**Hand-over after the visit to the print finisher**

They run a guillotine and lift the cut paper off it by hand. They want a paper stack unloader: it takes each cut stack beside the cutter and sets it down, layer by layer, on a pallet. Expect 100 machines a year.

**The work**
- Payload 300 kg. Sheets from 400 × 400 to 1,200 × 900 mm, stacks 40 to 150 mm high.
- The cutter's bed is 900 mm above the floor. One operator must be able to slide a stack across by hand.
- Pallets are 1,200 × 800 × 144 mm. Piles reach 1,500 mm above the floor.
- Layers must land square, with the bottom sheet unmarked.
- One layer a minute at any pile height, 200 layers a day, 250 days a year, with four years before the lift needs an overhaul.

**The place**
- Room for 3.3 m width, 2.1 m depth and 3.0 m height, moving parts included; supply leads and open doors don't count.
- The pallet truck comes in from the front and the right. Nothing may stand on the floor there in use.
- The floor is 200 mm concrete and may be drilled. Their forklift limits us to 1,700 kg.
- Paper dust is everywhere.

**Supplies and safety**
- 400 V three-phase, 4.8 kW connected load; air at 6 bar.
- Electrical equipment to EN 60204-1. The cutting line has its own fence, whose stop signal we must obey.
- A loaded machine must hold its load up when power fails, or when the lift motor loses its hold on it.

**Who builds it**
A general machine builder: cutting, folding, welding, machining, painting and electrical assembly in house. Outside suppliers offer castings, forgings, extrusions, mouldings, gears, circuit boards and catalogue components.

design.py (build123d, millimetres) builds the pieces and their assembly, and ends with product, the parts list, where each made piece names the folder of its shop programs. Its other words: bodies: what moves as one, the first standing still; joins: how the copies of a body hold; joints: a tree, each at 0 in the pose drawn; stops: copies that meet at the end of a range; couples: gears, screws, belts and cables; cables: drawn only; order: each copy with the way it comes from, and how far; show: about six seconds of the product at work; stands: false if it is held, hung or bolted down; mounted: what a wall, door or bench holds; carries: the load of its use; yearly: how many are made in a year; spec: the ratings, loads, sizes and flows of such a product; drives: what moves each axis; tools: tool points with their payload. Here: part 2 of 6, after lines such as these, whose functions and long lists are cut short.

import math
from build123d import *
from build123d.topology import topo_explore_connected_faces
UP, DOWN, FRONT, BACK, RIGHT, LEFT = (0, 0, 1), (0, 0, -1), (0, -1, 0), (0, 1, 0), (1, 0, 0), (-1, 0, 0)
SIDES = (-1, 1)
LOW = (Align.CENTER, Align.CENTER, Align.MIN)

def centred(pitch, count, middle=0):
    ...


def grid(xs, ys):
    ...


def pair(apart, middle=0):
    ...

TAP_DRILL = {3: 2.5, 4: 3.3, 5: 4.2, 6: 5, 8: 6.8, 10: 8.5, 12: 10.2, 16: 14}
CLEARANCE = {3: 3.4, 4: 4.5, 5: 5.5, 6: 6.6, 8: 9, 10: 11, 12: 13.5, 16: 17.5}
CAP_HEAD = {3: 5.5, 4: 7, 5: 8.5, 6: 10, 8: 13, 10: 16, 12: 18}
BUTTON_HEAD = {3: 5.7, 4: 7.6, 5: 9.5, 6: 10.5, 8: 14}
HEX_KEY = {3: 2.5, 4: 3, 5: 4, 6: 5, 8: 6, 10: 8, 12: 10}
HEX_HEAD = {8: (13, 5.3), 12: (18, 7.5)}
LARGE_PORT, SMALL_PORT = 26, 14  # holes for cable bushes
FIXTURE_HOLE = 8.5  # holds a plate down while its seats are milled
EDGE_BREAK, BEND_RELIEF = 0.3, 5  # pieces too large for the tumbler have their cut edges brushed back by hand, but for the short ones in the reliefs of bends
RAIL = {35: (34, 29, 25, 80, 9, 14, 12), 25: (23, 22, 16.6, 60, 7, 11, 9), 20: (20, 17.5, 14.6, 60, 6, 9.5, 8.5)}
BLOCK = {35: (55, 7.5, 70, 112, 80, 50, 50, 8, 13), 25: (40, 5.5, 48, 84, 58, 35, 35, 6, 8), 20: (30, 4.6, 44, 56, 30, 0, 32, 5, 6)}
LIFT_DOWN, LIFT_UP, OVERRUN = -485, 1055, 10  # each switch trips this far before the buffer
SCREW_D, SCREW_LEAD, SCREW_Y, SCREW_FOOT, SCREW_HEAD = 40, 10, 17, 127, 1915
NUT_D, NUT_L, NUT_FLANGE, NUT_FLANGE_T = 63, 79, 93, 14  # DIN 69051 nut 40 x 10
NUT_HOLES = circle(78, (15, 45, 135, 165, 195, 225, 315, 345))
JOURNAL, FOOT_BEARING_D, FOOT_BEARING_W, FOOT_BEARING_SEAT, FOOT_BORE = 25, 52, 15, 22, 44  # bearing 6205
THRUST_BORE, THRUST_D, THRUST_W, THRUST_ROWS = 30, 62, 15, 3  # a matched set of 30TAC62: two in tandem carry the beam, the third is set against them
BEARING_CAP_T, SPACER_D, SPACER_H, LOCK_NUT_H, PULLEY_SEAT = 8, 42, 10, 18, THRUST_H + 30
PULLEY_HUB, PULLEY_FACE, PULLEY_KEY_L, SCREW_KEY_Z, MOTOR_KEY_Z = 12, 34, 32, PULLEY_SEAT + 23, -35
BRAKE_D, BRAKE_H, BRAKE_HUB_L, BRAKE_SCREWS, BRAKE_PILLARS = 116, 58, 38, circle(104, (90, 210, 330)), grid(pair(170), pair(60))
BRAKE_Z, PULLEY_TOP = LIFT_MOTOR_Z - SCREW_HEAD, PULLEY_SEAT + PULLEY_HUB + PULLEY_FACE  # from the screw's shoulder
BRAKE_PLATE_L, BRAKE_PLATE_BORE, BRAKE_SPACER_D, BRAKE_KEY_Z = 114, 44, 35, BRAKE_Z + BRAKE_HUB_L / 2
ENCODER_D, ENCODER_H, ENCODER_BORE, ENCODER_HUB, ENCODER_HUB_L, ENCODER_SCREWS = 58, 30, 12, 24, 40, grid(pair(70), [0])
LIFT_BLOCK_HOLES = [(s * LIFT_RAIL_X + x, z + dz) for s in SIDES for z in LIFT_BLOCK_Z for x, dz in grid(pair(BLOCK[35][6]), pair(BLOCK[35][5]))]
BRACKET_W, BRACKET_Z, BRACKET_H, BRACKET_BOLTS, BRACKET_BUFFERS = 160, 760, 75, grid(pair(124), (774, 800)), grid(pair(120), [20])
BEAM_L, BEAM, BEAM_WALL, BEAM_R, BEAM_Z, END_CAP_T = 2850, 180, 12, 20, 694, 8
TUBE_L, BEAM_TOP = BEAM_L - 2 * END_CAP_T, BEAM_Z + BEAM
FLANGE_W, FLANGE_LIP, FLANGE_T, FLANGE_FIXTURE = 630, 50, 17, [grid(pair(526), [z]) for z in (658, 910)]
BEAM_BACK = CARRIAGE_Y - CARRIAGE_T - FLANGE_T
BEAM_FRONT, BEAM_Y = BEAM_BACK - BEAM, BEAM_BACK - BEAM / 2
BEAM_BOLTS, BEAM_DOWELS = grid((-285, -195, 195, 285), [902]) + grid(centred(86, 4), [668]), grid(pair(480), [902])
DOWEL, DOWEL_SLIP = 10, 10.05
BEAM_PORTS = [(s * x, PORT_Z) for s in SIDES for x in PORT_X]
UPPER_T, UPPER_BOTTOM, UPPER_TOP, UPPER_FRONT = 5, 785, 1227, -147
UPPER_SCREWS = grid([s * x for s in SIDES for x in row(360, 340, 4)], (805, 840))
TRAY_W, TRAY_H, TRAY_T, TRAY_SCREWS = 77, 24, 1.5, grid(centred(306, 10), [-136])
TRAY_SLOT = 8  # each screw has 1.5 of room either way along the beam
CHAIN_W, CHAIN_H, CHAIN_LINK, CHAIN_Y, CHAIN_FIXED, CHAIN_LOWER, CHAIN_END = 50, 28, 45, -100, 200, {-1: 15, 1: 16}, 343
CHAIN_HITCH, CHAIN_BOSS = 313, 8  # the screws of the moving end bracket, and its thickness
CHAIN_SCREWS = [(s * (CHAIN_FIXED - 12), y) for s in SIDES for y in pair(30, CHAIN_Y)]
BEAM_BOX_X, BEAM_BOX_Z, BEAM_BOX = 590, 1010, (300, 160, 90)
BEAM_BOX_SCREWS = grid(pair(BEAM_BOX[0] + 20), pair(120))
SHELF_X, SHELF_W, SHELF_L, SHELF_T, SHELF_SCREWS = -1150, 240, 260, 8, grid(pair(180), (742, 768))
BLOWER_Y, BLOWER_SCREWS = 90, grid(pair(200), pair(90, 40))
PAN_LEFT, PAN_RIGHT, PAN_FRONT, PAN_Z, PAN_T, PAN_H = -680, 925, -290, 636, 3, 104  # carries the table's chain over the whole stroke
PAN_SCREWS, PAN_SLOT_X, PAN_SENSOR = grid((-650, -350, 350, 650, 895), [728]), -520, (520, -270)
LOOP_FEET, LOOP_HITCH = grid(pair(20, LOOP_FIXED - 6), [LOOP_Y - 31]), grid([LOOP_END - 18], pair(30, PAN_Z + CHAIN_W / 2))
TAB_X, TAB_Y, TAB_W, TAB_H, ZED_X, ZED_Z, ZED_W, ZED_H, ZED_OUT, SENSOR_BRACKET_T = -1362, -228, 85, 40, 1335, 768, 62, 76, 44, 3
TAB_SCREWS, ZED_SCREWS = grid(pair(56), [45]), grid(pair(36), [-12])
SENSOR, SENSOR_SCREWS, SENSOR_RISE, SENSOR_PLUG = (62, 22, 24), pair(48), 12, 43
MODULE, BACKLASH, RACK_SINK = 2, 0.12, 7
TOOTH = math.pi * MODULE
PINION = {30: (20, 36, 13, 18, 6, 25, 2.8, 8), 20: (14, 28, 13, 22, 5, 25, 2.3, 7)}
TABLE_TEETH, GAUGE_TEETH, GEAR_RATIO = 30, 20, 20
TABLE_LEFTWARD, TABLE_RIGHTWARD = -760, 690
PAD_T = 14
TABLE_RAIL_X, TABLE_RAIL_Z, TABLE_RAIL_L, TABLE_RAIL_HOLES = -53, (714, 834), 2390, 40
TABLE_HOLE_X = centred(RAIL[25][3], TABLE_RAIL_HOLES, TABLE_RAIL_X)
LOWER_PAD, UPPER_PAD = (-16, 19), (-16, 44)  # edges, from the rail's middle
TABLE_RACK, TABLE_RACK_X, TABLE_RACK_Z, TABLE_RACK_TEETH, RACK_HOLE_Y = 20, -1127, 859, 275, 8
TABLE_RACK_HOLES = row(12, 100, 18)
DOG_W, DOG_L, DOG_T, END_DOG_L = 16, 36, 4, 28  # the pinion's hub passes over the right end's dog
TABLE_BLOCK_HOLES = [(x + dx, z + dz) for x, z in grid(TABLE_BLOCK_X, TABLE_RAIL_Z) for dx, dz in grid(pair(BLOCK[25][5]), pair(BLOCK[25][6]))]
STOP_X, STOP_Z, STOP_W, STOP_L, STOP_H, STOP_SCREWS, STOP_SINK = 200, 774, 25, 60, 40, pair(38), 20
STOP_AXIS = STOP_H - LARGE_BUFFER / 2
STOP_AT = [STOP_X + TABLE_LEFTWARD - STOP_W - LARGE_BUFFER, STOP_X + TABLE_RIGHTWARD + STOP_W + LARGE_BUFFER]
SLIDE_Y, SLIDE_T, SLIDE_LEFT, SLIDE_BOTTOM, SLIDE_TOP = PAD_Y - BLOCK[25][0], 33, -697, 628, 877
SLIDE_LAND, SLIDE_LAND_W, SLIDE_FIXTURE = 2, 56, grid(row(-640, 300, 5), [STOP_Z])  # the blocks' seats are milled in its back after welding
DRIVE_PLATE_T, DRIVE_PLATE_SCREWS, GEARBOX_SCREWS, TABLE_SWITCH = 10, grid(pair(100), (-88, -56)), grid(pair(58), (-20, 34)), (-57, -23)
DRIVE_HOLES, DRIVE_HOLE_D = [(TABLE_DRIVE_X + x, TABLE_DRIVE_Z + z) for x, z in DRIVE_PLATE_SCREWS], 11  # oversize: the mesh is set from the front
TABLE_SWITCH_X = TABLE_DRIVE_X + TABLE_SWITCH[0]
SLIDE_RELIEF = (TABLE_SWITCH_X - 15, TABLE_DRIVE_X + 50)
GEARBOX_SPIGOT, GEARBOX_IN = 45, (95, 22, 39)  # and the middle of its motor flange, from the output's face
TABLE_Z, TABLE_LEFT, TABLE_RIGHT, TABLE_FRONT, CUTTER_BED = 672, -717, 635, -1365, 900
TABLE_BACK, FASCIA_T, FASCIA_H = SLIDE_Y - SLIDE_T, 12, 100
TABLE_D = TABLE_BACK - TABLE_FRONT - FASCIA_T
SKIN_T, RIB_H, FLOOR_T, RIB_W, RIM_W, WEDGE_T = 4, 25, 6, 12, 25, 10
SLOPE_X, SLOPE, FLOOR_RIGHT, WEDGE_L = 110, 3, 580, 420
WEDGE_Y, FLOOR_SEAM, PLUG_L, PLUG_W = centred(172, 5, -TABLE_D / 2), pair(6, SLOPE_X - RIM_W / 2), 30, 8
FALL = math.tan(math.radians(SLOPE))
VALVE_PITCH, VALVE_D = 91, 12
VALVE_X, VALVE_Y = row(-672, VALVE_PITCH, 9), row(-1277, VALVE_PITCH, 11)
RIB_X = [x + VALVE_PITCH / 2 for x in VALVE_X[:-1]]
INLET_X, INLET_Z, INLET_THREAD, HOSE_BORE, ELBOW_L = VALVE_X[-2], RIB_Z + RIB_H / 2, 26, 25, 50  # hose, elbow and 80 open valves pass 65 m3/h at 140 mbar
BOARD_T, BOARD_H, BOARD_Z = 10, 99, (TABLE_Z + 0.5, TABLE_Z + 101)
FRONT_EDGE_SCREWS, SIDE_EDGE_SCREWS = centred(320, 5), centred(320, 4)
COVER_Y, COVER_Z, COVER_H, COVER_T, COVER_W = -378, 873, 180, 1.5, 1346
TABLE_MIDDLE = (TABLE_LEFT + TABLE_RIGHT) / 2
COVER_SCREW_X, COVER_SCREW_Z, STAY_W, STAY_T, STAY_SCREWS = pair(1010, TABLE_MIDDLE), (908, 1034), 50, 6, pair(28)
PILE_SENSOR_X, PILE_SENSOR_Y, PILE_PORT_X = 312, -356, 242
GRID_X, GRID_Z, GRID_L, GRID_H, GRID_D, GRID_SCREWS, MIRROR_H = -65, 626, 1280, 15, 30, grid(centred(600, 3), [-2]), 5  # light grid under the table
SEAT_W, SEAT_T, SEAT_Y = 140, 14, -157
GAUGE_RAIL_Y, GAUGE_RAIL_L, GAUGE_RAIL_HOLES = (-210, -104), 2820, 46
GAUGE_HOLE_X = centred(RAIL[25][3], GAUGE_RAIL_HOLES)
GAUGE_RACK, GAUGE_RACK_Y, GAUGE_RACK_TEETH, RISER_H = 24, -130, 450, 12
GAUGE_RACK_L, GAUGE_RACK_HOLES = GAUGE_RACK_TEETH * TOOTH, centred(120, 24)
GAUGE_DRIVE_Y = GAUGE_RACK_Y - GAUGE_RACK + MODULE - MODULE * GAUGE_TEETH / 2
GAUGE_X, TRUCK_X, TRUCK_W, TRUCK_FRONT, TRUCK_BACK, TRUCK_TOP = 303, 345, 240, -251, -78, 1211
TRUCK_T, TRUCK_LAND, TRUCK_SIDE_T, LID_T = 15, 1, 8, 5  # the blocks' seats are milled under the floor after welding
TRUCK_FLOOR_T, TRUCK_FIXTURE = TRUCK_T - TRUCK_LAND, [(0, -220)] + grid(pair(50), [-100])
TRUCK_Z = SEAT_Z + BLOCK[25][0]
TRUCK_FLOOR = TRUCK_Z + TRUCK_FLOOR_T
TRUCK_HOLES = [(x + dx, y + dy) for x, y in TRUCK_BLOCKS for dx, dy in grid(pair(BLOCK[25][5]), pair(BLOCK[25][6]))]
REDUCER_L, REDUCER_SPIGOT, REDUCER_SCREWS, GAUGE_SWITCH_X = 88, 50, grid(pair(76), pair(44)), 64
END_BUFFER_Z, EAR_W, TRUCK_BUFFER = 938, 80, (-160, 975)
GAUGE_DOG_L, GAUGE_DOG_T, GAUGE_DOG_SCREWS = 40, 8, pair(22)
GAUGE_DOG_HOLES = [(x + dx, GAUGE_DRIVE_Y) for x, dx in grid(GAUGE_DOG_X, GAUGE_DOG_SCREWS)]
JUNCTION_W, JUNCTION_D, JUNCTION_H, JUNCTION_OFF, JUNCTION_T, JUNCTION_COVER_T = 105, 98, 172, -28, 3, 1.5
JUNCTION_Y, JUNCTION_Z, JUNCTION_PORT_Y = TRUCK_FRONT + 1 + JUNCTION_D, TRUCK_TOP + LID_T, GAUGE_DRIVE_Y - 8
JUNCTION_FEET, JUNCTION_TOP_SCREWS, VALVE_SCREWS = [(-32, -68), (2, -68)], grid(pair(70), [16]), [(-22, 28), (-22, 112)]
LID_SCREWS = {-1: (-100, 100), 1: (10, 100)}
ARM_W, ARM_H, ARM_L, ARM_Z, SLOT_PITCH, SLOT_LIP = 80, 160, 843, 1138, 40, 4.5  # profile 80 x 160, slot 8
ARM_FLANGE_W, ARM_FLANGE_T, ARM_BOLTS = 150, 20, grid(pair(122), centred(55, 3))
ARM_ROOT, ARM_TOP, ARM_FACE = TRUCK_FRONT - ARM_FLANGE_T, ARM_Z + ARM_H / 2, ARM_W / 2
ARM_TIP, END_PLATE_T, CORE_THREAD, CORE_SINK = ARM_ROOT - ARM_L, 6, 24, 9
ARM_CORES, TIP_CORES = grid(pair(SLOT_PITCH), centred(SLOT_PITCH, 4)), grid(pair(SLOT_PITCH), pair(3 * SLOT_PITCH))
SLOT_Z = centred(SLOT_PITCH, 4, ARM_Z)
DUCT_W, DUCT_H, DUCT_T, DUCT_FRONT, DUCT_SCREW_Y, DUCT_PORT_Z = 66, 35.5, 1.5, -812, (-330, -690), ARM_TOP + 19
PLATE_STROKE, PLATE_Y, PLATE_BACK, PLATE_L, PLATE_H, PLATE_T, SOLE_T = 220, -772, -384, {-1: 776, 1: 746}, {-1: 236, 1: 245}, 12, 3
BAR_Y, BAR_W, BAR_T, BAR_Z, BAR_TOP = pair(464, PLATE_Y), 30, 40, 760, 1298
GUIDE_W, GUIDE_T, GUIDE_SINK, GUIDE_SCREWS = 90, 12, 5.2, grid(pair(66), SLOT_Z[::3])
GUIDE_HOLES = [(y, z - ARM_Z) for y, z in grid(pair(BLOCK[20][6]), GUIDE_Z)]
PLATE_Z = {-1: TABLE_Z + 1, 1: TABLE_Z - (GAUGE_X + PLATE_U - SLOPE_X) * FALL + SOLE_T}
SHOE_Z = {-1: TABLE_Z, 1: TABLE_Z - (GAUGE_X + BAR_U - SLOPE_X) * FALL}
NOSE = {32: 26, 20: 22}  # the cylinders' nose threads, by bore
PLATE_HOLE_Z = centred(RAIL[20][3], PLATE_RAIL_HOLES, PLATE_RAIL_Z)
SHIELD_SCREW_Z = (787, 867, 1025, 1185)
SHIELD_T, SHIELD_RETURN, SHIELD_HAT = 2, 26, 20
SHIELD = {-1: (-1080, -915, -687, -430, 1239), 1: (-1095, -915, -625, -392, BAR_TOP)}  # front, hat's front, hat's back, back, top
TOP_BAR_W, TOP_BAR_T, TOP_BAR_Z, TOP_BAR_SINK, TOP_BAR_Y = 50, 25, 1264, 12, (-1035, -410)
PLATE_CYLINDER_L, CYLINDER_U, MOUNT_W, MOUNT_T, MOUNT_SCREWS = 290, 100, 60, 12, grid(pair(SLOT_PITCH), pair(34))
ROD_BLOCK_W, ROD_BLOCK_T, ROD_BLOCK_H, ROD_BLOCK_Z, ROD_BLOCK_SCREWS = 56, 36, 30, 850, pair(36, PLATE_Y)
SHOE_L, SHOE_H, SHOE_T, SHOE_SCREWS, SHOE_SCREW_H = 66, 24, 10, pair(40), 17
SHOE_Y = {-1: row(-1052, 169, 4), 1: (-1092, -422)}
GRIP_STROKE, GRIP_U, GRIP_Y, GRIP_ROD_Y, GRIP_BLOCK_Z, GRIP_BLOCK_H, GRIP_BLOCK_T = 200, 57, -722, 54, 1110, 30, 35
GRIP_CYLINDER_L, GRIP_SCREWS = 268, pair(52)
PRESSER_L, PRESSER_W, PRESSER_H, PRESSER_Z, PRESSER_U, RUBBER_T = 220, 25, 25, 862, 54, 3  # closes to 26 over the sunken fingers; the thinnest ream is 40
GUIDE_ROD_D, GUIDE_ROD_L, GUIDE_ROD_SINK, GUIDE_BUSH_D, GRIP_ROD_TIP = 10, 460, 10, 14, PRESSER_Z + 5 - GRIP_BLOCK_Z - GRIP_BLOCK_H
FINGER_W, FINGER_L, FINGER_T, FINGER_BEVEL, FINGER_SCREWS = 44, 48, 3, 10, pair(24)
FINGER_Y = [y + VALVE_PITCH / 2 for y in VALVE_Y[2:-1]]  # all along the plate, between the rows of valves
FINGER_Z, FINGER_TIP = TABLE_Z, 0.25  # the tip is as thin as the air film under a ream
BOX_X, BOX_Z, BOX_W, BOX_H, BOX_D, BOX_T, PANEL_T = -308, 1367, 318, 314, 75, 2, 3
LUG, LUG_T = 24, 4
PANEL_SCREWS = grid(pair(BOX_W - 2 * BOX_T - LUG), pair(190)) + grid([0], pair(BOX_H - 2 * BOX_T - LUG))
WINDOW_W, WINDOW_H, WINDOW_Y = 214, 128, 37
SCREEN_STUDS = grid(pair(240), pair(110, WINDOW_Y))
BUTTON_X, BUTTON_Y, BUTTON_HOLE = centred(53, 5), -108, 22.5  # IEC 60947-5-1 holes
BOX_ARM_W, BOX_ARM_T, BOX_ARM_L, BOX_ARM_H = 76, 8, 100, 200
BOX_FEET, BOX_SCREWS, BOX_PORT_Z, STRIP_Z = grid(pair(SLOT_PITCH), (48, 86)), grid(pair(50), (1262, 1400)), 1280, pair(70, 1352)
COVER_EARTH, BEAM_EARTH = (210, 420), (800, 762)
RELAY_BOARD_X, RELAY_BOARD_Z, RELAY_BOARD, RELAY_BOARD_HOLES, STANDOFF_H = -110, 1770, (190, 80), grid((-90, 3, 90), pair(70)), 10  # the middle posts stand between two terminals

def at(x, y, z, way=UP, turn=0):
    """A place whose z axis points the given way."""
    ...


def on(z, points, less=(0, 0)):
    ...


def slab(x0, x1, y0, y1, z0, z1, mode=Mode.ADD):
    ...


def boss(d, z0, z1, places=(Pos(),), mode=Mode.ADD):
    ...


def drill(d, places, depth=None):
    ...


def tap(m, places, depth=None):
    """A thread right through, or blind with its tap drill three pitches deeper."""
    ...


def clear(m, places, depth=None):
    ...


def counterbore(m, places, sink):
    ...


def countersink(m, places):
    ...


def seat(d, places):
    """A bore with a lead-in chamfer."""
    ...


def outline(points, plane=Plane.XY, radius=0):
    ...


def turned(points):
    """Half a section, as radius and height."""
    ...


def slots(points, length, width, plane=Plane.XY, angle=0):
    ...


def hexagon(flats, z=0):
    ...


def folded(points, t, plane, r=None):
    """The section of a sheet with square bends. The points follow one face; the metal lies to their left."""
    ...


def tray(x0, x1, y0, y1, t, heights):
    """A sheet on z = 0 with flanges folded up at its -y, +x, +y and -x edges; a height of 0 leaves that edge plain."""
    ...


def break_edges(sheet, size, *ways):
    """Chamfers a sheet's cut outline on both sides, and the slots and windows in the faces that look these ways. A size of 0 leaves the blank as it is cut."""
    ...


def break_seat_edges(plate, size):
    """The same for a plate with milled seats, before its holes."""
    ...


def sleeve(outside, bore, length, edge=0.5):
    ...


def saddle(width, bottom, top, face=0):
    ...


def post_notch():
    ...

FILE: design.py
def make_beam_flange():
    with BuildPart() as flange:
        extrude(saddle(FLANGE_W, BEAM_Z - FLANGE_LIP, BEAM_TOP + FLANGE_LIP), FLANGE_T, dir=UP)
        extrude(post_notch(), FLANGE_T, dir=UP, mode=Mode.SUBTRACT)
        clear(12, on(FLANGE_T, BEAM_BOLTS, (0, BEAM_Z)))
        seat(DOWEL_SLIP, on(FLANGE_T, BEAM_DOWELS, (0, BEAM_Z)))
        drill(FIXTURE_HOLE, on(FLANGE_T, sum(FLANGE_FIXTURE, []), (0, BEAM_Z)))
        drill(17, on(FLANGE_T, [(x, z) for x, z in LIFT_BLOCK_HOLES if BEAM_Z - FLANGE_LIP < z < BEAM_TOP], (0, BEAM_Z)))  # room for screw heads
        slab(-BRACKET_W / 2, BRACKET_W / 2, BRACKET_Z - BEAM_Z, BEAM, 0, FLANGE_T, Mode.SUBTRACT)
    return flange.part


def make_main_beam():
    with BuildPart() as tube:
        with BuildSketch(Plane.YZ):
            RectangleRounded(BEAM, BEAM, BEAM_R)
            RectangleRounded(BEAM - 2 * BEAM_WALL, BEAM - 2 * BEAM_WALL, BEAM_R - BEAM_WALL, mode=Mode.SUBTRACT)
        extrude(amount=TUBE_L / 2, both=True)
        middle, wall = BEAM_Z + BEAM / 2, BEAM_WALL + 1
        for d, points in (8, UPPER_SCREWS + [(SHELF_X + x, z) for x, z in SHELF_SCREWS]), (6, [*PAN_SCREWS, BEAM_EARTH]), (LARGE_PORT, BEAM_PORTS):
            drill(d, [at(x, BEAM / 2, z - middle, BACK) for x, z in points], wall)
        drill(8, [at(x, -BEAM / 2, STOP_Z + z - middle, FRONT) for x, z in grid(STOP_AT, STOP_SCREWS)], wall)
        drill(6, [at(ZED_X + x, -BEAM / 2, ZED_Z + z - middle, FRONT) for x, z in ZED_SCREWS], wall)
        drill(6, [at(TAB_X + x, TAB_Y + y - BEAM_Y, -BEAM / 2, DOWN) for x, y in TAB_SCREWS], wall)
    return tube.part


def make_beam_end_cap():
    y = GAUGE_RAIL_Y[1] - BEAM_Y
    top, ear = BEAM + SEAT_T, END_BUFFER_Z + 12 - BEAM_Z
    with BuildPart() as cap:
        extrude(outline([(-BEAM / 2, 0), (BEAM / 2, 0), (BEAM / 2, ear), (BEAM / 2 - EAR_W, ear), (BEAM / 2 - EAR_W, top), (-BEAM / 2, top)], radius=8), END_CAP_T, dir=UP)
        tap(6, [Pos(y, END_BUFFER_Z - BEAM_Z, END_CAP_T)])
    return cap.part


def make_lower_rail_pad():
    with BuildPart() as pad:
        slab(-TABLE_RAIL_L / 2, TABLE_RAIL_L / 2, *LOWER_PAD, 0, PAD_T)
        tap(6, on(PAD_T, grid(TABLE_HOLE_X, [0]), (TABLE_RAIL_X, 0)))
    return pad.part


def make_upper_rail_pad():
    with BuildPart() as pad:
        slab(-TABLE_RAIL_L / 2, TABLE_RAIL_L / 2, *UPPER_PAD, 0, PAD_T)
        tap(6, on(PAD_T, grid(TABLE_HOLE_X, [0]), (TABLE_RAIL_X, 0)))
        tap(6, on(PAD_T, grid(TABLE_RACK_HOLES, [TABLE_RACK_Z + RACK_HOLE_Y]), (TABLE_RAIL_X - TABLE_RACK_X, TABLE_RAIL_Z[1])))
    return pad.part


def rail_seat(side):
    with BuildPart() as strip:  # the beam is longer than the machine's travel: a length for each of its two clampings
        slab(0, side * TUBE_L / 2, -SEAT_W / 2, SEAT_W / 2, 0, SEAT_T)
        holes = grid(GAUGE_HOLE_X, GAUGE_RAIL_Y) + grid(GAUGE_RACK_HOLES, [GAUGE_RACK_Y - RACK_HOLE_Y])
        for m, points in (6, holes), (5, GAUGE_DOG_HOLES):
            tap(m, on(SEAT_T, [(x, y) for x, y in points if x * side > 0], (0, SEAT_Y)))
    return strip.part


def make_left_rail_seat():
    return rail_seat(-1)


def make_right_rail_seat():
    return rail_seat(1)


def make_rack_riser():
    with BuildPart() as riser:
        Box(GAUGE_RAIL_L, GAUGE_RACK, RISER_H, align=LOW)
        clear(6, on(RISER_H, grid(GAUGE_RACK_HOLES, [GAUGE_RACK / 2 - RACK_HOLE_Y])))
    return riser.part


def make_upper_beam(edge=EDGE_BREAK):
    height = UPPER_TOP - UPPER_BOTTOM
    with BuildPart() as beam:
        extrude(folded([(UPPER_T, 0), (UPPER_T, height), (UPPER_FRONT - BEAM_BACK, height)], UPPER_T, Plane.YZ), BEAM_L / 2, both=True)
        slab(-FLANGE_W / 2 - 12, FLANGE_W / 2 + 12, 0, UPPER_T, 0, BEAM_TOP + FLANGE_LIP + 2 - UPPER_BOTTOM, Mode.SUBTRACT)
        clear(8, [at(x, 0, z - UPPER_BOTTOM, FRONT) for x, z in UPPER_SCREWS])
        tap(5, [at(BEAM_BOX_X + x, 0, BEAM_BOX_Z + z - UPPER_BOTTOM, FRONT) for x, z in BEAM_BOX_SCREWS])
        tap(5, on(height, TRAY_SCREWS + CHAIN_SCREWS, (0, BEAM_BACK)))
        break_edges(beam, edge)
    return beam.part


def make_chain_tray(edge=EDGE_BREAK):
    with BuildPart() as channel:
        extrude(folded([(0, TRAY_H), (0, 0), (TRAY_W, 0), (TRAY_W, TRAY_H)], TRAY_T, Plane.YZ), BEAM_L / 2, both=True)
        slab(-CHAIN_FIXED, CHAIN_FIXED, TRAY_W - 5, TRAY_W, 0, TRAY_H, Mode.SUBTRACT)  # the cables leave here
        clear(5, on(TRAY_T, CHAIN_SCREWS, (0, UPPER_FRONT)))
        extrude(slots(on(0, TRAY_SCREWS, (0, UPPER_FRONT)), TRAY_SLOT, CLEARANCE[5]), TRAY_T, mode=Mode.SUBTRACT)
        break_edges(channel, edge)
    return channel.part


def make_hose_pan(edge=EDGE_BREAK):
    with BuildPart() as pan:
        extrude(folded([(PAN_FRONT - BEAM_BACK, -PAN_T), (PAN_T, -PAN_T), (PAN_T, PAN_H)], PAN_T, Plane.YZ.offset(PAN_LEFT)), PAN_RIGHT - PAN_LEFT, dir=RIGHT)
        slab(-FLANGE_W / 2 - 12, FLANGE_W / 2 + 12, -16, PAN_T, -PAN_T, PAN_H, Mode.SUBTRACT)
        extrude(slots([(PAN_SLOT_X, 31)], 290, 44, Plane.XZ), 5, both=True, mode=Mode.SUBTRACT)  # the hose and the cables come in here
        clear(6, [at(x, 0, z - PAN_Z, FRONT) for x, z in PAN_SCREWS])
        clear(5, on(0, LOOP_FEET, (0, BEAM_BACK)))
        countersink(4, on(0, [(PAN_SENSOR[0] + x, PAN_SENSOR[1]) for x in SENSOR_SCREWS], (0, BEAM_BACK)))
        break_edges(pan, edge, FRONT, BACK)
    return pan.part


def make_blower_shelf():
    with BuildPart() as shelf:
        extrude(folded([(0, 88), (0, 0), (SHELF_L, 0)], SHELF_T, Plane.YZ, 10), SHELF_W / 2, both=True)
        clear(8, [at(x, 0, z - BEAM_Z, FRONT) for x, z in SHELF_SCREWS])
        tap(8, on(SHELF_T, BLOWER_SCREWS, (0, BEAM_BACK - BLOWER_Y)))
    return shelf.part


def make_left_sensor_bracket():
    with BuildPart() as bracket:
        extrude(folded([(58, 0), (0, 0), (0, -TAB_H)], SENSOR_BRACKET_T, Plane.YZ), TAB_W / 2, both=True)
        clear(6, on(0, TAB_SCREWS))
        clear(4, [at(x, 0, SENSOR_RISE - TAB_H, FRONT) for x in SENSOR_SCREWS])
    return bracket.part


def make_right_sensor_bracket():
    t = SENSOR_BRACKET_T
    with BuildPart() as bracket:
        extrude(folded([(-t, 0), (-t, -ZED_H / 2), (-ZED_OUT, -ZED_H / 2), (-ZED_OUT, -ZED_H)], t, Plane.YZ), ZED_W / 2, both=True)
        clear(6, [at(x, 0, z, FRONT) for x, z in ZED_SCREWS])
        clear(4, [at(x, 0, SENSOR_RISE - ZED_H, FRONT) for x in SENSOR_SCREWS])
    return bracket.part


def make_stop_block():
    with BuildPart() as block:
        Box(STOP_W, STOP_L, STOP_H, align=LOW)
        counterbore(8, on(STOP_H, grid([0], STOP_SCREWS)), STOP_SINK)
        tap(8, [at(0, 0, STOP_AXIS, RIGHT)])
    return block.part


def make_switch_dog():
    with BuildPart() as dog:
        slab(-DOG_W / 2, DOG_W / 2, -RACK_HOLE_Y, DOG_L - RACK_HOLE_Y, 0, DOG_T)
        fillet(dog.edges().filter_by(Axis.Z), 2)
        clear(6, [Pos()])
    return dog.part


def make_table_end_dog():
    trip = TABLE_SWITCH_X + TABLE_RIGHTWARD - OVERRUN - TABLE_RACK_X
    with BuildPart() as dog:  # on the rack's last two screws
        slab(trip, TABLE_RACK_HOLES[-1] + DOG_W / 2, 0, END_DOG_L, 0, DOG_T)
        fillet(dog.edges().filter_by(Axis.Z), 2)
        clear(6, on(0, grid(TABLE_RACK_HOLES[-2:], [RACK_HOLE_Y])))
    return dog.part


def make_gauge_dog():
    with BuildPart() as dog:
        Box(GAUGE_DOG_L, DOG_W, GAUGE_DOG_T, align=LOW)
        countersink(5, on(GAUGE_DOG_T, grid(GAUGE_DOG_SCREWS, [0])))
    return dog.part


def gear(teeth):
    """Involute teeth of 20 degrees, the first on the x axis."""
    pitch, pressure = MODULE * teeth / 2, math.radians(20)
    base, tip, root = pitch * math.cos(pressure), pitch + MODULE, pitch - 1.25 * MODULE

    def flank(r, k, side):
        lean = math.acos(min(base / r, 1))
        a = 2 * math.pi * k / teeth + side * ((TOOTH / 2 - BACKLASH) / (2 * pitch) + math.tan(pressure) - pressure - math.tan(lean) + lean)
        return r * math.cos(a), r * math.sin(a)

    radii = [base + (tip - base) * (k / 5) ** 2 for k in range(6)]
    with BuildSketch() as sketch:
        with BuildLine():
            for k in range(teeth):
                for side in SIDES:
                    Line(flank(root, k, side), flank(base, k, side))
                    Spline(*[flank(r, k, side) for r in radii])
                RadiusArc(flank(tip, k, -1), flank(tip, k, 1), -tip)
                RadiusArc(flank(root, k, 1), flank(root, k + 1, -1), -root)
        make_face()
    return sketch.sketch


def pinion(teeth):
    bore, hub, hub_l, face, key, _, keyway, _ = PINION[teeth]
    with BuildPart() as wheel:  # bore H7, keyway to DIN 6885
        extrude(gear(teeth), face, dir=UP)
        boss(hub, face, face + hub_l)
        Hole(bore / 2)
        chamfer(wheel.edges().filter_by(GeomType.CIRCLE).filter_by(lambda e: abs(e.radius - bore / 2) < 0.01), 0.5)
        slab(0, bore / 2 + keyway, -key / 2, key / 2, 0, face + hub_l, Mode.SUBTRACT)
        drill(5, [at(0, hub / 2, face + hub_l / 2, BACK)], hub / 2)
    return wheel.part


def make_table_pinion():
    return pinion(TABLE_TEETH)


def make_gauge_pinion():
    return pinion(GAUGE_TEETH)


# Air table

def make_table_slide(edge=EDGE_BREAK):
    lower, upper = [pair(SLIDE_LAND_W, z - TABLE_Z) for z in TABLE_RAIL_Z]
    top = SLIDE_TOP - TABLE_Z

    def behind(points):
        return [at(x, z - TABLE_Z, -SLIDE_LAND, DOWN) for x, z in points]

    with BuildPart() as slide:
        slab(SLIDE_LEFT, TABLE_RIGHT, SLIDE_BOTTOM - TABLE_Z, top, -SLIDE_LAND, SLIDE_T)
        for edges in lower, (upper[0], top):  # seats of the blocks and the drive plate
            slab(SLIDE_LEFT, TABLE_RIGHT, *edges, -SLIDE_LAND, 0, Mode.SUBTRACT)
        slab(*SLIDE_RELIEF, top - 6, top, 0, SLIDE_T, Mode.SUBTRACT)  # clears the switch's nut and the gearbox
        break_seat_edges(slide, edge)
        clear(6, on(SLIDE_T, TABLE_BLOCK_HOLES, (0, TABLE_Z)))
        drill(DRIVE_HOLE_D, on(SLIDE_T, DRIVE_HOLES, (0, TABLE_Z)))
        drill(FIXTURE_HOLE, on(SLIDE_T, SLIDE_FIXTURE, (0, TABLE_Z)))
        drill(INLET_THREAD, behind([(INLET_X, INLET_Z)]), 18)  # air inlet M26 x 1.5
        drill(INLET_THREAD - 1.5, behind([(INLET_X, INLET_Z)]))
        tap(8, behind([(STOP_X, STOP_Z + z) for z in STOP_SCREWS]), 14)
        tap(5, behind(LOOP_HITCH), 12)
        tap(6, [at(x + dx, top, SLIDE_T / 2, BACK) for x in COVER_SCREW_X for dx in STAY_SCREWS], 15)
    return slide.part


def back_stop(z):
    with BuildPart() as board:
        slab(SLIDE_LEFT, TABLE_RIGHT, 0, BOARD_H, 0, BOARD_T)
        for d, heads in (11.5, TABLE_BLOCK_HOLES), (21, DRIVE_HOLES):  # the screws' heads lie in these
            for x, height in heads:
                if z < height < z + BOARD_H:
                    drill(d, [Pos(x, height - z)])
    return board.part


def make_lower_back_stop():
    return back_stop(BOARD_Z[0])


def make_upper_back_stop():
    return back_stop(BOARD_Z[1])


def make_table_floor(edge=EDGE_BREAK):
    with BuildPart() as floor:
        slab(TABLE_LEFT, FLOOR_SEAM[0], -TABLE_D, 0, 0, FLOOR_T)
        extrude(slots(grid(RIB_X, centred(140, 7, -TABLE_D / 2)), PLUG_L, PLUG_W, angle=90), FLOOR_T, mode=Mode.SUBTRACT)  # plug welds to the ribs fill these
        break_edges(floor, edge, DOWN)
    return floor.part


def make_slope_floor(edge=EDGE_BREAK):
    with BuildPart() as floor:
        slab(FLOOR_SEAM[1], FLOOR_RIGHT, -TABLE_D, 0, 0, FLOOR_T)
        extrude(slots(grid(centred(130, 3, SLOPE_X + WEDGE_L / 2), WEDGE_Y), PLUG_L, PLUG_W), FLOOR_T, mode=Mode.SUBTRACT)  # plug welds to the wedges fill these
        break_edges(floor, edge, DOWN)
    return floor.part


def make_table_rib():
    with BuildPart() as rib:
        slab(-RIB_W / 2, RIB_W / 2, -TABLE_D, 0, 0, RIB_H)
        drill(13, [at(0, y, RIB_H / 2, RIGHT) for y in centred(160, 6, -TABLE_D / 2)])  # air passes from bay to bay
    return rib.part


def make_inner_table_rim():
    with BuildPart() as rim:
        slab(0, RIM_W, -TABLE_D, 0, 0, RIB_H)
    return rim.part


def make_outer_table_rim():
    with BuildPart() as rim:
        add(make_inner_table_rim())
        tap(4, [at(0, y - TABLE_D / 2, RIB_H / 2, LEFT) for y in SIDE_EDGE_SCREWS], 10)
    return rim.part


def make_table_wedge():
    with BuildPart() as wedge:
        extrude(outline([(0, 0), (WEDGE_L, 0), (WEDGE_L, RIB_H - WEDGE_L * FALL), (0, RIB_H)]), WEDGE_T, dir=UP)
    return wedge.part


def make_table_skin(edge=EDGE_BREAK):
    slope = math.radians(SLOPE)
    tip = Vector(TABLE_RIGHT, -(TABLE_RIGHT - SLOPE_X) * FALL)
    with BuildPart() as skin:
        with BuildSketch(Plane.XZ) as section:
            with BuildLine():
                Polyline((TABLE_LEFT, 0), (SLOPE_X, 0), tip, tip + Vector(math.sin(slope), math.cos(slope)) * SKIN_T,
                         (SLOPE_X + SKIN_T * math.tan(slope / 2), SKIN_T), (TABLE_LEFT, SKIN_T), close=True)
            make_face()
            fillet(section.vertices().sort_by_distance((SLOPE_X, 0))[0], 6)
            fillet(section.vertices().sort_by_distance((SLOPE_X, SKIN_T))[0], 6 + SKIN_T)
        extrude(amount=TABLE_D, dir=FRONT)
        drill(VALVE_D, on(SKIN_T, grid(VALVE_X, VALVE_Y), (0, TABLE_BACK)))
        break_edges(skin, edge)
    return skin.part


def make_fascia(edge=EDGE_BREAK):
    with BuildPart() as fascia:
        extrude(outline([(TABLE_LEFT, -FASCIA_H), (TABLE_RIGHT, -FASCIA_H), (TABLE_RIGHT, -(TABLE_RIGHT - SLOPE_X) * FALL), (SLOPE_X, 0), (TABLE_LEFT, 0)]), FASCIA_T, dir=UP)
        tap(4, [at(TABLE_MIDDLE + x, -FASCIA_H, FASCIA_T / 2 - 2, FRONT) for x in FRONT_EDGE_SCREWS], 10)
        tap(4, [at(GRID_X + x, GRID_Z + z - TABLE_Z, 0, DOWN) for x, z in GRID_SCREWS], 7)
        break_edges(fascia, edge)
    return fascia.part


def make_drive_plate():
    with BuildPart() as plate:
        slab(-74, 61, -98, 48, 0, DRIVE_PLATE_T)
        fillet(plate.edges().filter_by(Axis.Z), 8)
        seat(GEARBOX_SPIGOT, [Pos(0, 0, DRIVE_PLATE_T)])  # the gearbox's spigot, H7
        tap(8, on(DRIVE_PLATE_T, DRIVE_PLATE_SCREWS))
        countersink(6, [at(x, y, 0, DOWN) for x, y in GEARBOX_SCREWS])
        tap(12, on(DRIVE_PLATE_T, [TABLE_SWITCH]))  # M12 x 1
    return plate.part


def make_cover_stay():
    reach = SLIDE_Y - COVER_Y - COVER_T
    with BuildPart() as stay:
        extrude(folded([(0, COVER_H - 12), (0, 0), (reach, 0)], STAY_T, Plane.YZ, 8), STAY_W / 2, both=True)
        clear(6, on(STAY_T, grid(STAY_SCREWS, [reach - SLIDE_T / 2])))
        tap(6, [at(0, 0, z - SLIDE_TOP, FRONT) for z in COVER_SCREW_Z])
    return stay.part


def make_drive_cover(edge=EDGE_BREAK):
    with BuildPart() as cover:  # lies on its face: x runs to the machine's left
        tray(-COVER_W / 2, COVER_W / 2, 0, COVER_H, COVER_T, (46, 88, 88, 88))
        slab(-COVER_W, COVER_W, 0, 6, 46, 88, Mode.SUBTRACT)  # clears the slide
        clear(6, on(0, grid([TABLE_MIDDLE - x for x in COVER_SCREW_X], COVER_SCREW_Z), (0, COVER_Z)))
        sensor = TABLE_MIDDLE - PILE_SENSOR_X
        clear(4, [at(sensor + x, 0, PILE_SENSOR_Y - COVER_Y, FRONT) for x in SENSOR_SCREWS], 5)
        drill(SMALL_PORT, [at(TABLE_MIDDLE - PILE_PORT_X, 0, PILE_SENSOR_Y - COVER_Y, FRONT)], 5)
        break_edges(cover, edge)
    return cover.part


# Gauges

def make_truck_floor():
    with BuildPart() as floor:
        slab(-TRUCK_W / 2, TRUCK_W / 2, TRUCK_FRONT + TRUCK_T - GAUGE_DRIVE_Y, TRUCK_BACK - GAUGE_DRIVE_Y, -TRUCK_LAND, TRUCK_FLOOR_T)
        for s in SIDES:
            slab(s * TRUCK_W / 2, s * (TRUCK_W - BLOCK[25][3] - BLOCK[25][4] - 6) / 2, -TRUCK_W, TRUCK_W, -TRUCK_LAND, 0, Mode.SUBTRACT)
        seat(REDUCER_SPIGOT, [Pos(0, 0, TRUCK_FLOOR_T)])  # the reducer's spigot, H7
        clear(6, on(TRUCK_FLOOR_T, TRUCK_HOLES, (0, GAUGE_DRIVE_Y)))
        tap(5, on(TRUCK_FLOOR_T, REDUCER_SCREWS))
        drill(FIXTURE_HOLE, on(TRUCK_FLOOR_T, TRUCK_FIXTURE, (0, GAUGE_DRIVE_Y)))
        tap(12, [Pos(GAUGE_SWITCH_X, 0)])  # M12 x 1
    return floor.part


def make_truck_front():
    with BuildPart() as front:
        slab(-TRUCK_W / 2, TRUCK_W / 2, 2, TRUCK_TOP - TRUCK_Z, 0, TRUCK_T)  # the cutter for the blocks' seats passes its lower edge
        tap(8, on(TRUCK_T, ARM_BOLTS, (TRUCK_X - GAUGE_X, TRUCK_Z - ARM_Z)))
        tap(5, [at(x, TRUCK_TOP - TRUCK_Z, TRUCK_T / 2, BACK) for x in sorted({*LID_SCREWS[-1], *LID_SCREWS[1]})], 8)
        clamp = clamp_seat(60).position
        drill(9, on(TRUCK_T, grid(pair(2 * clamp.X), [TRUCK_FLOOR_T + REDUCER_L + clamp.Z])))  # the key reaches the motor's clamp screw through these
    return front.part


def make_truck_side():
    with BuildPart() as side:
        slab(0, TRUCK_BACK - TRUCK_FRONT - TRUCK_T, 0, TRUCK_TOP - TRUCK_FLOOR, 0, TRUCK_SIDE_T)
        tap(8, on(TRUCK_SIDE_T, [TRUCK_BUFFER], (TRUCK_FRONT + TRUCK_T, TRUCK_FLOOR)))
    return side.part


def truck_lid(side):
    arm = side * (GAUGE_X - TRUCK_X)
    with BuildPart() as lid:
        slab(-TRUCK_W / 2, TRUCK_W / 2, 0, TRUCK_BACK - TRUCK_FRONT, 0, LID_T)
        clear(5, on(LID_T, grid(LID_SCREWS[side], [TRUCK_T / 2])))
        tap(5, on(LID_T, JUNCTION_FEET, (-arm - JUNCTION_OFF, TRUCK_FRONT - JUNCTION_Y)))
        drill(LARGE_PORT + 4, [Pos(arm, JUNCTION_PORT_Y - TRUCK_FRONT)])
    return lid.part


def make_left_truck_lid():
    return truck_lid(-1)


def make_right_truck_lid():
    return truck_lid(1)


def make_junction_base():
    top = JUNCTION_H - JUNCTION_COVER_T
    with BuildPart() as base:  # its top flange reaches back over the cable chain's end
        extrude(folded([(3 - JUNCTION_D, 0), (0, 0), (0, top - JUNCTION_T), (CHAIN_Y + CHAIN_W / 2 - JUNCTION_Y, top - JUNCTION_T)], JUNCTION_T, Plane.YZ), JUNCTION_W / 2 - 3, both=True)
        clear(5, on(JUNCTION_T, JUNCTION_FEET))
        drill(LARGE_PORT, [Pos(-JUNCTION_OFF, JUNCTION_PORT_Y - JUNCTION_Y)])
        extrude(slots([(0, JUNCTION_H - 26)], 88, 20, Plane.XZ), 5, both=True, mode=Mode.SUBTRACT)
        tap(3, [at(x, 0, z, FRONT) for x, z in VALVE_SCREWS] + on(top, JUNCTION_TOP_SCREWS))
        clear(5, on(top, grid(pair(2 * (CHAIN_HITCH - GAUGE_X), -JUNCTION_OFF), pair(30, CHAIN_Y - JUNCTION_Y))))  # for the left or the right chain
    return base.part


def make_junction_cover():
    with BuildPart() as cover:  # lies on its face: x runs to the machine's left
        tray(-JUNCTION_W / 2, JUNCTION_W / 2, 0, JUNCTION_H, JUNCTION_COVER_T, (0, JUNCTION_D, JUNCTION_D + 24, JUNCTION_D))
        slab(JUNCTION_OFF - 14, JUNCTION_OFF + 26, 0, 30, 0, JUNCTION_COVER_T, Mode.SUBTRACT)  # opens into the arm's duct
        clear(3, [at(x, JUNCTION_H, JUNCTION_D + y, BACK) for x, y in JUNCTION_TOP_SCREWS], 5)
    return cover.part


def make_arm_flange():
    with BuildPart() as flange:
        Box(ARM_FLANGE_W, ARM_H, ARM_FLANGE_T, align=LOW)
        clear(8, on(ARM_FLANGE_T, ARM_BOLTS))
        counterbore(8, [at(x, y, 0, DOWN) for x, y in ARM_CORES], CORE_SINK)
    return flange.part

def arm_section():
    half_slot = [(4, 1), (4, -SLOT_LIP), (10, -SLOT_LIP), (10, -7), (4.8, -12.2)]
    mouths = [Location((x, s * ARM_H / 2), 90 - 90 * s) for x in pair(SLOT_PITCH) for s in SIDES] + [Location((s * ARM_FACE, y), -90 * s) for y in centred(SLOT_PITCH, 4) for s in SIDES]
    with BuildSketch() as section:
        RectangleRounded(ARM_W, ARM_H, 4)
        with Locations(*mouths):
            Polygon(*[(-x, y) for x, y in half_slot], *half_slot[::-1], align=None, mode=Mode.SUBTRACT)
        with Locations(*ARM_CORES):
            Circle(TAP_DRILL[8] / 2, mode=Mode.SUBTRACT)
        with Locations(*grid([0], centred(SLOT_PITCH, 3))):
            RectangleRounded(24, 35, 3, mode=Mode.SUBTRACT)
            RectangleRounded(70, 12, 3, mode=Mode.SUBTRACT)
    return section.sketch


def make_gauge_arm():
    with BuildPart() as arm:
        extrude(arm_section(), ARM_L)
        drill(8, [at(x, y, 0, DOWN) for x, y in ARM_CORES] + on(ARM_L, TIP_CORES), CORE_THREAD)
    return arm.part


def make_arm_end_plate():
    with BuildPart() as plate:
        Box(ARM_W, ARM_H, END_PLATE_T, align=LOW)
        fillet(plate.edges().filter_by(Axis.Z), 4)
        clear(8, on(END_PLATE_T, TIP_CORES))
    return plate.part


def arm_duct(side, edge):
    with BuildPart() as duct:  # lies on its top: y runs to the machine's front
        tray(-DUCT_W / 2, DUCT_W / 2, 0, TRUCK_FRONT - DUCT_FRONT, DUCT_T, (0, DUCT_H, DUCT_H, DUCT_H))
        mount = TRUCK_FRONT - PLATE_Y
        slab(0, side * DUCT_W, mount - MOUNT_W / 2 - 1, mount + MOUNT_W / 2 + 1, 12, DUCT_H, Mode.SUBTRACT)  # the cylinder's mount and tubes pass here
        clear(6, on(0, [(side * SLOT_PITCH / 2, TRUCK_FRONT - y) for y in DUCT_SCREW_Y]))
        if side < 0:
            drill(SMALL_PORT, [at(0, TRUCK_FRONT - DUCT_FRONT, ARM_TOP + DUCT_H - DUCT_PORT_Z, BACK)], 5)
        break_edges(duct, edge)
    return duct.part


def make_left_arm_duct(edge=EDGE_BREAK):
    return arm_duct(-1, edge)


def make_right_arm_duct(edge=EDGE_BREAK):
    return arm_duct(1, edge)


def make_guide_plate():
    with BuildPart() as plate:
        Box(GUIDE_W, ARM_H, GUIDE_T, align=LOW)
        clear(6, on(GUIDE_T, GUIDE_SCREWS, (0, ARM_Z)))
        counterbore(5, [at(x, y, 0, DOWN) for x, y in GUIDE_HOLES], GUIDE_SINK)
    return plate.part


def make_cylinder_mount():
    with BuildPart() as mount:
        slab(-30, CYLINDER_U + 20, -MOUNT_W / 2, MOUNT_W / 2, 0, MOUNT_T)
        clear(6, on(MOUNT_T, MOUNT_SCREWS))
        drill(NOSE[32] + 0.5, [Pos(CYLINDER_U, 0)])
    return mount.part


def make_gauge_bar():
    with BuildPart() as bar:
        slab(0, BAR_TOP - BAR_Z, -BAR_W / 2, BAR_W / 2, 0, BAR_T)
        tap(6, on(BAR_T, grid(SHIELD_SCREW_Z, [0]), (BAR_Z, 0)), 13)
        tap(6, [at(z - BAR_Z, 0, 0, DOWN) for z in SHIELD_SCREW_Z[:2]], 15)
        tap(5, [at(z - BAR_Z, 0, 0, DOWN) for z in PLATE_HOLE_Z], 13)
        counterbore(6, [at(TOP_BAR_Z - BAR_Z, 0, 0, DOWN)], TOP_BAR_SINK)
    return bar.part


def gauge_plate(side, edge):
    with BuildPart() as plate:  # z is the face that the paper meets
        slab(side * (PLATE_Y - PLATE_BACK), side * (PLATE_Y - PLATE_BACK + PLATE_L[side]), 0, PLATE_H[side], 0, PLATE_T)
        spot = lambda y, z: Pos(side * (PLATE_Y - y), z - PLATE_Z[side], PLATE_T)
        countersink(6, [spot(y, z) for y, z in grid(BAR_Y, SHIELD_SCREW_Z[:2]) + grid(ROD_BLOCK_SCREWS, [ROD_BLOCK_Z])])
        countersink(4, [spot(y + dy, SHOE_Z[side] + SHOE_SCREW_H) for y, dy in grid(SHOE_Y[side], SHOE_SCREWS)])
        if side < 0:  # seats of the gripper's fingers
            notch = FINGER_Z + FINGER_T - PLATE_Z[side]
            for y in FINGER_Y:
                slab(y - PLATE_Y - FINGER_W / 2 - 0.5, y - PLATE_Y + FINGER_W / 2 + 0.5, 0, notch, 0, PLATE_T, Mode.SUBTRACT)
            tap(3, [at(y + dy - PLATE_Y, notch, PLATE_T / 2, FRONT) for y, dy in grid(FINGER_Y, FINGER_SCREWS)], 9)
        break_edges(plate, edge)
    return plate.part


def make_left_gauge_plate(edge=EDGE_BREAK):
    return gauge_plate(-1, edge)


def make_right_gauge_plate(edge=EDGE_BREAK):
    return gauge_plate(1, edge)


def gauge_shield(side, edge):
    front, hat_front, hat_back, back, top = SHIELD[side]
    t, hat, lip = SHIELD_T, SHIELD_T + SHIELD_HAT, SHIELD_T - SHIELD_RETURN
    face = [(lip, front), (t, front), (t, hat_front), (hat, hat_front), (hat, hat_back), (t, hat_back), (t, back), (lip, back)]
    with BuildPart() as shield:
        extrude(folded([(side * u, y - PLATE_Y) for u, y in face[::side]], t, Plane.XY), top - BAR_Z, dir=UP)
        drill(7.5, [at(0, y - PLATE_Y, z - BAR_Z, RIGHT) for y, z in grid(BAR_Y, SHIELD_SCREW_Z)])
        break_edges(shield, edge)
    return shield.part


def make_left_gauge_shield(edge=EDGE_BREAK):
    return gauge_shield(-1, edge)


def make_right_gauge_shield(edge=EDGE_BREAK):
    return gauge_shield(1, edge)


def make_top_bar():
    with BuildPart() as bar:
        slab(PLATE_Y - TOP_BAR_Y[0], PLATE_Y - TOP_BAR_Y[1], -TOP_BAR_W / 2, TOP_BAR_W / 2, 0, TOP_BAR_T)
        tap(6, [at(PLATE_Y - y, 0, 0, DOWN) for y in BAR_Y], 15)
    return bar.part


def make_rod_block():
    with BuildPart() as block:
        Box(ROD_BLOCK_T, ROD_BLOCK_W, ROD_BLOCK_H)
        tap(10, [Pos()])  # M10 x 1.25
        tap(6, [at(-ROD_BLOCK_T / 2, y - PLATE_Y, 0, LEFT) for y in ROD_BLOCK_SCREWS], 16)
    return block.part


def make_gauge_sole():
    with BuildPart() as sole:  # closes the gap under the right plate
        Box(PLATE_T, PLATE_L[1], SOLE_T, align=LOW)
    return sole.part


def make_sliding_shoe():
    with BuildPart() as shoe:
        slab(-SHOE_L / 2, SHOE_L / 2, 0, SHOE_H, 0, SHOE_T)
        tap(4, on(SHOE_T, grid(SHOE_SCREWS, [SHOE_SCREW_H])))
    return shoe.part


# Gripper

def make_gripper_block():
    with BuildPart() as block:
        slab(GRIP_U - ARM_FACE - GRIP_BLOCK_T, GRIP_U - ARM_FACE, -38, GRIP_ROD_Y + 18, 0, GRIP_BLOCK_H)
        drill(NOSE[20], [Pos()])  # M22 x 1.5 for the cylinder's nose, ISO 6432
        seat(GUIDE_BUSH_D, [Pos(0, GRIP_ROD_Y, GRIP_BLOCK_H)])
        clear(6, [at(0, y, SLOT_Z[1] - GRIP_BLOCK_Z, LEFT) for y in GRIP_SCREWS])
    return block.part


def make_presser_bar():
    with BuildPart() as bar:
        with Locations((GRIP_U - PRESSER_U, 0)):
            Box(PRESSER_W, PRESSER_L, PRESSER_H, align=LOW)
        tap(8, [Pos()])
        counterbore(5, [at(0, GRIP_ROD_Y, 0, DOWN)], GUIDE_ROD_SINK)
    return bar.part


def make_presser_pad():
    with BuildPart() as pad:
        Box(PRESSER_W, PRESSER_L, RUBBER_T, align=LOW)  # so long that it bears under the cylinder on a 400 ream too
        fillet(pad.edges().filter_by(Axis.Z), 3)
    return pad.part


def make_guide_rod():
    with BuildPart() as rod:
        Cylinder(GUIDE_ROD_D / 2, GUIDE_ROD_L, align=LOW)
        tap(5, [at(0, 0, 0, DOWN)], 13)
    return rod.part


def make_gripper_finger():
    run = (FINGER_T - FINGER_TIP) / math.tan(math.radians(FINGER_BEVEL))
    with BuildPart() as finger:
        extrude(outline([(0, 0), (FINGER_L, 0), (FINGER_L, FINGER_TIP), (FINGER_L - run, FINGER_T), (0, FINGER_T)], Plane.XZ), FINGER_W / 2, both=True)
        countersink(3, [at(PLATE_T / 2, y, 0, DOWN) for y in FINGER_SCREWS])
    return finger.part


# Control box and relay board

def make_control_box_bracket():
    with BuildPart() as bracket:
        extrude(folded([(0, BOX_ARM_H), (0, 0), (BOX_ARM_L, 0)], BOX_ARM_T, Plane.YZ, 10), BOX_ARM_W / 2, both=True)
        clear(6, on(BOX_ARM_T, BOX_FEET))
        for d, points in (6, BOX_SCREWS), (4, grid([0], STRIP_Z)), (SMALL_PORT + 1, [(0, BOX_PORT_Z)]):
            drill(d, [at(x, 0, z - ARM_TOP, FRONT) for x, z in points])
    return bracket.part


def make_control_box(edge=EDGE_BREAK):
    bracket = (BOX_X + GAUGE_X, BOX_Z)
    with BuildPart() as box:
        tray(-BOX_W / 2, BOX_W / 2, -BOX_H / 2, BOX_H / 2, BOX_T, [BOX_D] * 4)
        clear(6, on(0, BOX_SCREWS, bracket))
        clear(4, on(0, grid([0], STRIP_Z), bracket))
        drill(SMALL_PORT, on(0, [(0, BOX_PORT_Z)], bracket))
        break_edges(box, edge)
    return box.part


def make_panel_lug():
    with BuildPart() as lug:
        Box(LUG, LUG, LUG_T, align=LOW)
        tap(4, [Pos()])
    return lug.part


def make_control_panel(edge=EDGE_BREAK):
    with BuildPart() as panel:
        with BuildSketch():
            RectangleRounded(BOX_W, BOX_H, 3)
            with Locations((0, WINDOW_Y)):
                RectangleRounded(WINDOW_W, WINDOW_H, 2, mode=Mode.SUBTRACT)
        extrude(amount=PANEL_T)
        drill(BUTTON_HOLE, on(0, grid(BUTTON_X, [BUTTON_Y])))
        clear(4, on(0, PANEL_SCREWS))
        drill(4, on(0, SCREEN_STUDS))  # for flush clinch studs
        break_edges(panel, edge, UP)
    return panel.part


def make_brake_relay_board():
    with BuildPart() as board:
        Box(*RELAY_BOARD, 1.6, align=LOW)
        drill(3.2, on(0, RELAY_BOARD_HOLES))
    return board.part


# Bought parts

def shank(m, length):
    return turned([(0, 0), (0, -length), (m / 2 - 0.5, -length), (m / 2, 0.5 - length), (m / 2, 0)])


def cap_screw(m, length):
    with BuildPart() as screw:
        boss(CAP_HEAD[m], 0, m)
        revolve(shank(m, length), Axis.Z)
        extrude(hexagon(HEX_KEY[m], m), -0.55 * m, mode=Mode.SUBTRACT)
    return screw.part


def button_screw(m, length):
    r, h = BUTTON_HEAD[m] / 2, 0.55 * m
    with BuildPart() as screw:
        with BuildSketch(Plane.XZ):
            with BuildLine():
                Polyline((0.45 * r, h), (0, h), (0, 0), (r, 0), (r, 0.15 * h))
                RadiusArc((r, 0.15 * h), (0.45 * r, h), -1.2 * r)
            make_face()
        revolve(axis=Axis.Z)
        revolve(shank(m, length), Axis.Z)
        extrude(hexagon(0.6 * m, h), -0.6 * h, mode=Mode.SUBTRACT)
    return screw.part


def sunk_screw(m, length):
    with BuildPart() as screw:
        revolve(turned([(0, 0), (0, -length), (m / 2, -length), (m / 2, -0.62 * m), (1.12 * m, 0)]), Axis.Z)
        extrude(hexagon(0.6 * m), -0.4 * m, mode=Mode.SUBTRACT)
    return screw.part


def set_screw(m, length):
    with BuildPart() as screw:
        revolve(shank(m, length), Axis.Z)
        extrude(hexagon(m / 2), -0.39 * length, mode=Mode.SUBTRACT)
    return screw.part


def hex_bolt(m, length):
    with BuildPart() as bolt:
        extrude(hexagon(HEX_HEAD[m][0]), HEX_HEAD[m][1])
        revolve(shank(m, length), Axis.Z)
    return bolt.part


def hex_nut(m, flats, height):
    with BuildPart() as nut:
        extrude(hexagon(flats), height)
        Hole(m / 2)
    return nut.part


def ring(outside, bore, height):
    with BuildPart() as part:
        boss(outside, 0, height)
        Hole(bore / 2)
    return part.part


def pin(d, z0, z1):
    with BuildPart() as part:
        boss(d, z0, z1)
        chamfer(part.edges().filter_by(GeomType.CIRCLE), 0.4)
    return part.part


def parallel_key(width, height, length):
    with BuildPart() as key:
        extrude(slots([(0, 0)], length, width), height)
        chamfer(key.edges().group_by(Axis.Z)[0] + key.edges().group_by(Axis.Z)[-1], 0.3)
    return key.part


def key_seat(shaft, width, z):
    """The floor of a shaft's keyway, on the +x side."""
    return at(shaft / 2 - {5: 3, 6: 3.5, 8: 4}[width], 0, z, RIGHT, 90)


def cut_keyway(shaft, width, length, z):
    extrude(slots([(0, 0)], length, width, Plane(key_seat(shaft, width, z))), width, mode=Mode.SUBTRACT)


def make_slot_nut():
    half = [(3.9, 1.2), (3.9, 0), (6.75, 0), (6.75, -4), (4.35, -6.4)]
    with BuildPart() as nut:
        extrude(outline([(-y, z) for y, z in half] + half[::-1], Plane.YZ), 11, both=True)
        Hole(3)
    return nut.part


def rubber_buffer(d, m, stud, height=None):
    with BuildPart() as buffer:
        boss(d, 0, height or d)
        fillet(buffer.edges().sort_by(Axis.Z)[-1], 2)
        boss(m, -stud, 0)
    return buffer.part


def rail_section(size, play=0.0):
    width, h, waist = RAIL[size][:3]
    w, n = width / 2 + play, waist / 2 + play
    half = [(w, 0), (w, 0.45 * h + play), (n, 0.58 * h + play), (n, 0.68 * h - play), (w, 0.8 * h - play), (w, 0.95 * h + play), (w - 0.05 * h, h + play)]
    return outline(half + [(-y, z) for y, z in half[::-1]], Plane.YZ)


def profile_rail(size, length, holes):
    _, height, _, pitch, hole, head, sink = RAIL[size]
    with BuildPart() as rail:
        extrude(rail_section(size), length / 2, both=True)
        with Locations(*on(height, grid(centred(pitch, holes), [0]))):
            CounterBoreHole(hole / 2, head / 2, sink)
    return rail.part


def block_holes(size):
    top, along, across = BLOCK[size][0], *BLOCK[size][5:7]
    return on(top, grid(pair(along) if along else [0], pair(across)))


def rail_block(size):
    top, gap, width, length, steel, _, _, m, deep = BLOCK[size]
    with BuildPart() as block:
        slab(-steel / 2, steel / 2, -width / 2, width / 2, gap, top)
        slab(-length / 2, length / 2, 1 - width / 2, width / 2 - 1, gap, top - 2)  # end caps and wipers
        extrude(rail_section(size, 0.05), length, both=True, mode=Mode.SUBTRACT)
        drill(m, block_holes(size), deep)
    return block.part


def rack(size, teeth, holes):
    """Along x from 0, its back on y = 0 and its teeth toward +y."""
    lean = math.tan(math.radians(20))
    root, tip = TOOTH / 4 - 1.25 * MODULE * lean, TOOTH / 4 + MODULE * lean
    tooth = [(root, size - 2.25 * MODULE), (tip, size), (TOOTH - tip, size), (TOOTH - root, size - 2.25 * MODULE)]
    edge = [(0, size - 2.25 * MODULE), *((k * TOOTH + x, y) for k in range(teeth) for x, y in tooth), (teeth * TOOTH, size - 2.25 * MODULE)]
    with BuildPart() as bar:
        extrude(Face(Wire.make_polygon([(0, 0), (teeth * TOOTH, 0), *edge[::-1]])), size, dir=UP, clean=False)
        counterbore(6, on(size, grid(holes, [RACK_HOLE_Y])), RACK_SINK)
    return bar.part


def make_ball_screw():
    r, foot = SCREW_D / 2, SCREW_FOOT - SCREW_HEAD
    lower, upper = foot - FOOT_BEARING_W, BRAKE_Z + BRAKE_HUB_L
    track = [(r - depth, z + dz) for z in centred(SCREW_LEAD, -foot // SCREW_LEAD - 1, foot / 2) for depth, dz in ((0, -3), (2.6, 0), (0, 3))]
    with BuildPart() as screw:
        revolve(turned([(0, foot), (r, foot), *track, (r, 0), (0, 0)]), Axis.Z)  # the ball track as rings
        boss(THRUST_BORE, 0, PULLEY_SEAT)
        boss(JOURNAL, lower - 6, upper + 6)
        ends = screw.edges().filter_by(GeomType.CIRCLE).sort_by(Axis.Z)
        chamfer([ends[0], ends[-1]], 1)
        boss(ENCODER_BORE, upper, BRAKE_Z + BRAKE_H + ENCODER_HUB_L)
        for z in lower - 1.3, upper:  # grooves for DIN 471 25 x 1.2
            revolve(turned([(11.95, z), (13, z), (13, z + 1.3), (11.95, z + 1.3)]), Axis.Z, mode=Mode.SUBTRACT)
        for z in SCREW_KEY_Z, BRAKE_KEY_Z:
            cut_keyway(JOURNAL, 8, PULLEY_KEY_L, z)
    return screw.part


def make_screw_brake():
    with BuildPart() as brake:  # flange, armature and the magnet with its springs
        boss(BRAKE_D, 0, BRAKE_H)
        chamfer(brake.edges().sort_by(Axis.Z)[-1], 0.8)
        Hole(23)
        boss(88, 6, 14.4, mode=Mode.SUBTRACT)
        clear(6, on(0, BRAKE_SCREWS))
        drill(3, on(BRAKE_H, ENCODER_SCREWS), 8)
    return brake.part


def make_screw_brake_rotor():
    with BuildPart() as rotor:
        boss(40, 0, BRAKE_HUB_L)
        boss(86, 6.2, 14.2)
        Hole(JOURNAL / 2)
        slab(0, JOURNAL / 2 + 3.3, -4, 4, 0, BRAKE_HUB_L, Mode.SUBTRACT)
    return rotor.part


def make_screw_encoder():
    with BuildPart() as encoder:
        boss(ENCODER_D, 0, ENCODER_H)
        extrude(slots([(0, 0)], 82, 12), 1)  # spring tether
        Hole(ENCODER_HUB / 2 + 0.1)
        clear(3, on(0, ENCODER_SCREWS))
    return encoder.part


def encoder_screw_seat():
    return at(0, ENCODER_HUB / 2, (ENCODER_H + ENCODER_HUB_L) / 2, BACK)


def make_screw_encoder_hub():
    with BuildPart() as hub:
        add(ring(ENCODER_HUB, ENCODER_BORE, ENCODER_HUB_L))
        drill(5, [encoder_screw_seat()], ENCODER_HUB / 2)
    return hub.part


def make_ball_nut():
    with BuildPart() as nut:
        boss(NUT_FLANGE, -NUT_FLANGE_T, 0)
        slab(-NUT_FLANGE, NUT_FLANGE, -35, 35, -NUT_FLANGE_T, 0, Mode.INTERSECT)
        clear(8, on(0, NUT_HOLES))
        boss(NUT_D - 0.04, 0, NUT_L)
        Hole(SCREW_D / 2 + 0.2)
    return nut.part


def make_lock_nut():
    with BuildPart() as nut:
        add(sleeve(48, THRUST_BORE, LOCK_NUT_H))
        with PolarLocations(24, 4):
            Box(4, 5, LOCK_NUT_H, align=LOW, mode=Mode.SUBTRACT)
    return nut.part


def make_circlip():
    with BuildPart() as clip:
        add(ring(30, 23.9, 1.2))
        slab(12.5, 17, -5, 5, 0, 1.2)
        slab(0, 18, -0.8, 0.8, 0, 1.2, Mode.SUBTRACT)
        drill(2, on(0, grid([14.8], pair(5.6))))
    return clip.part
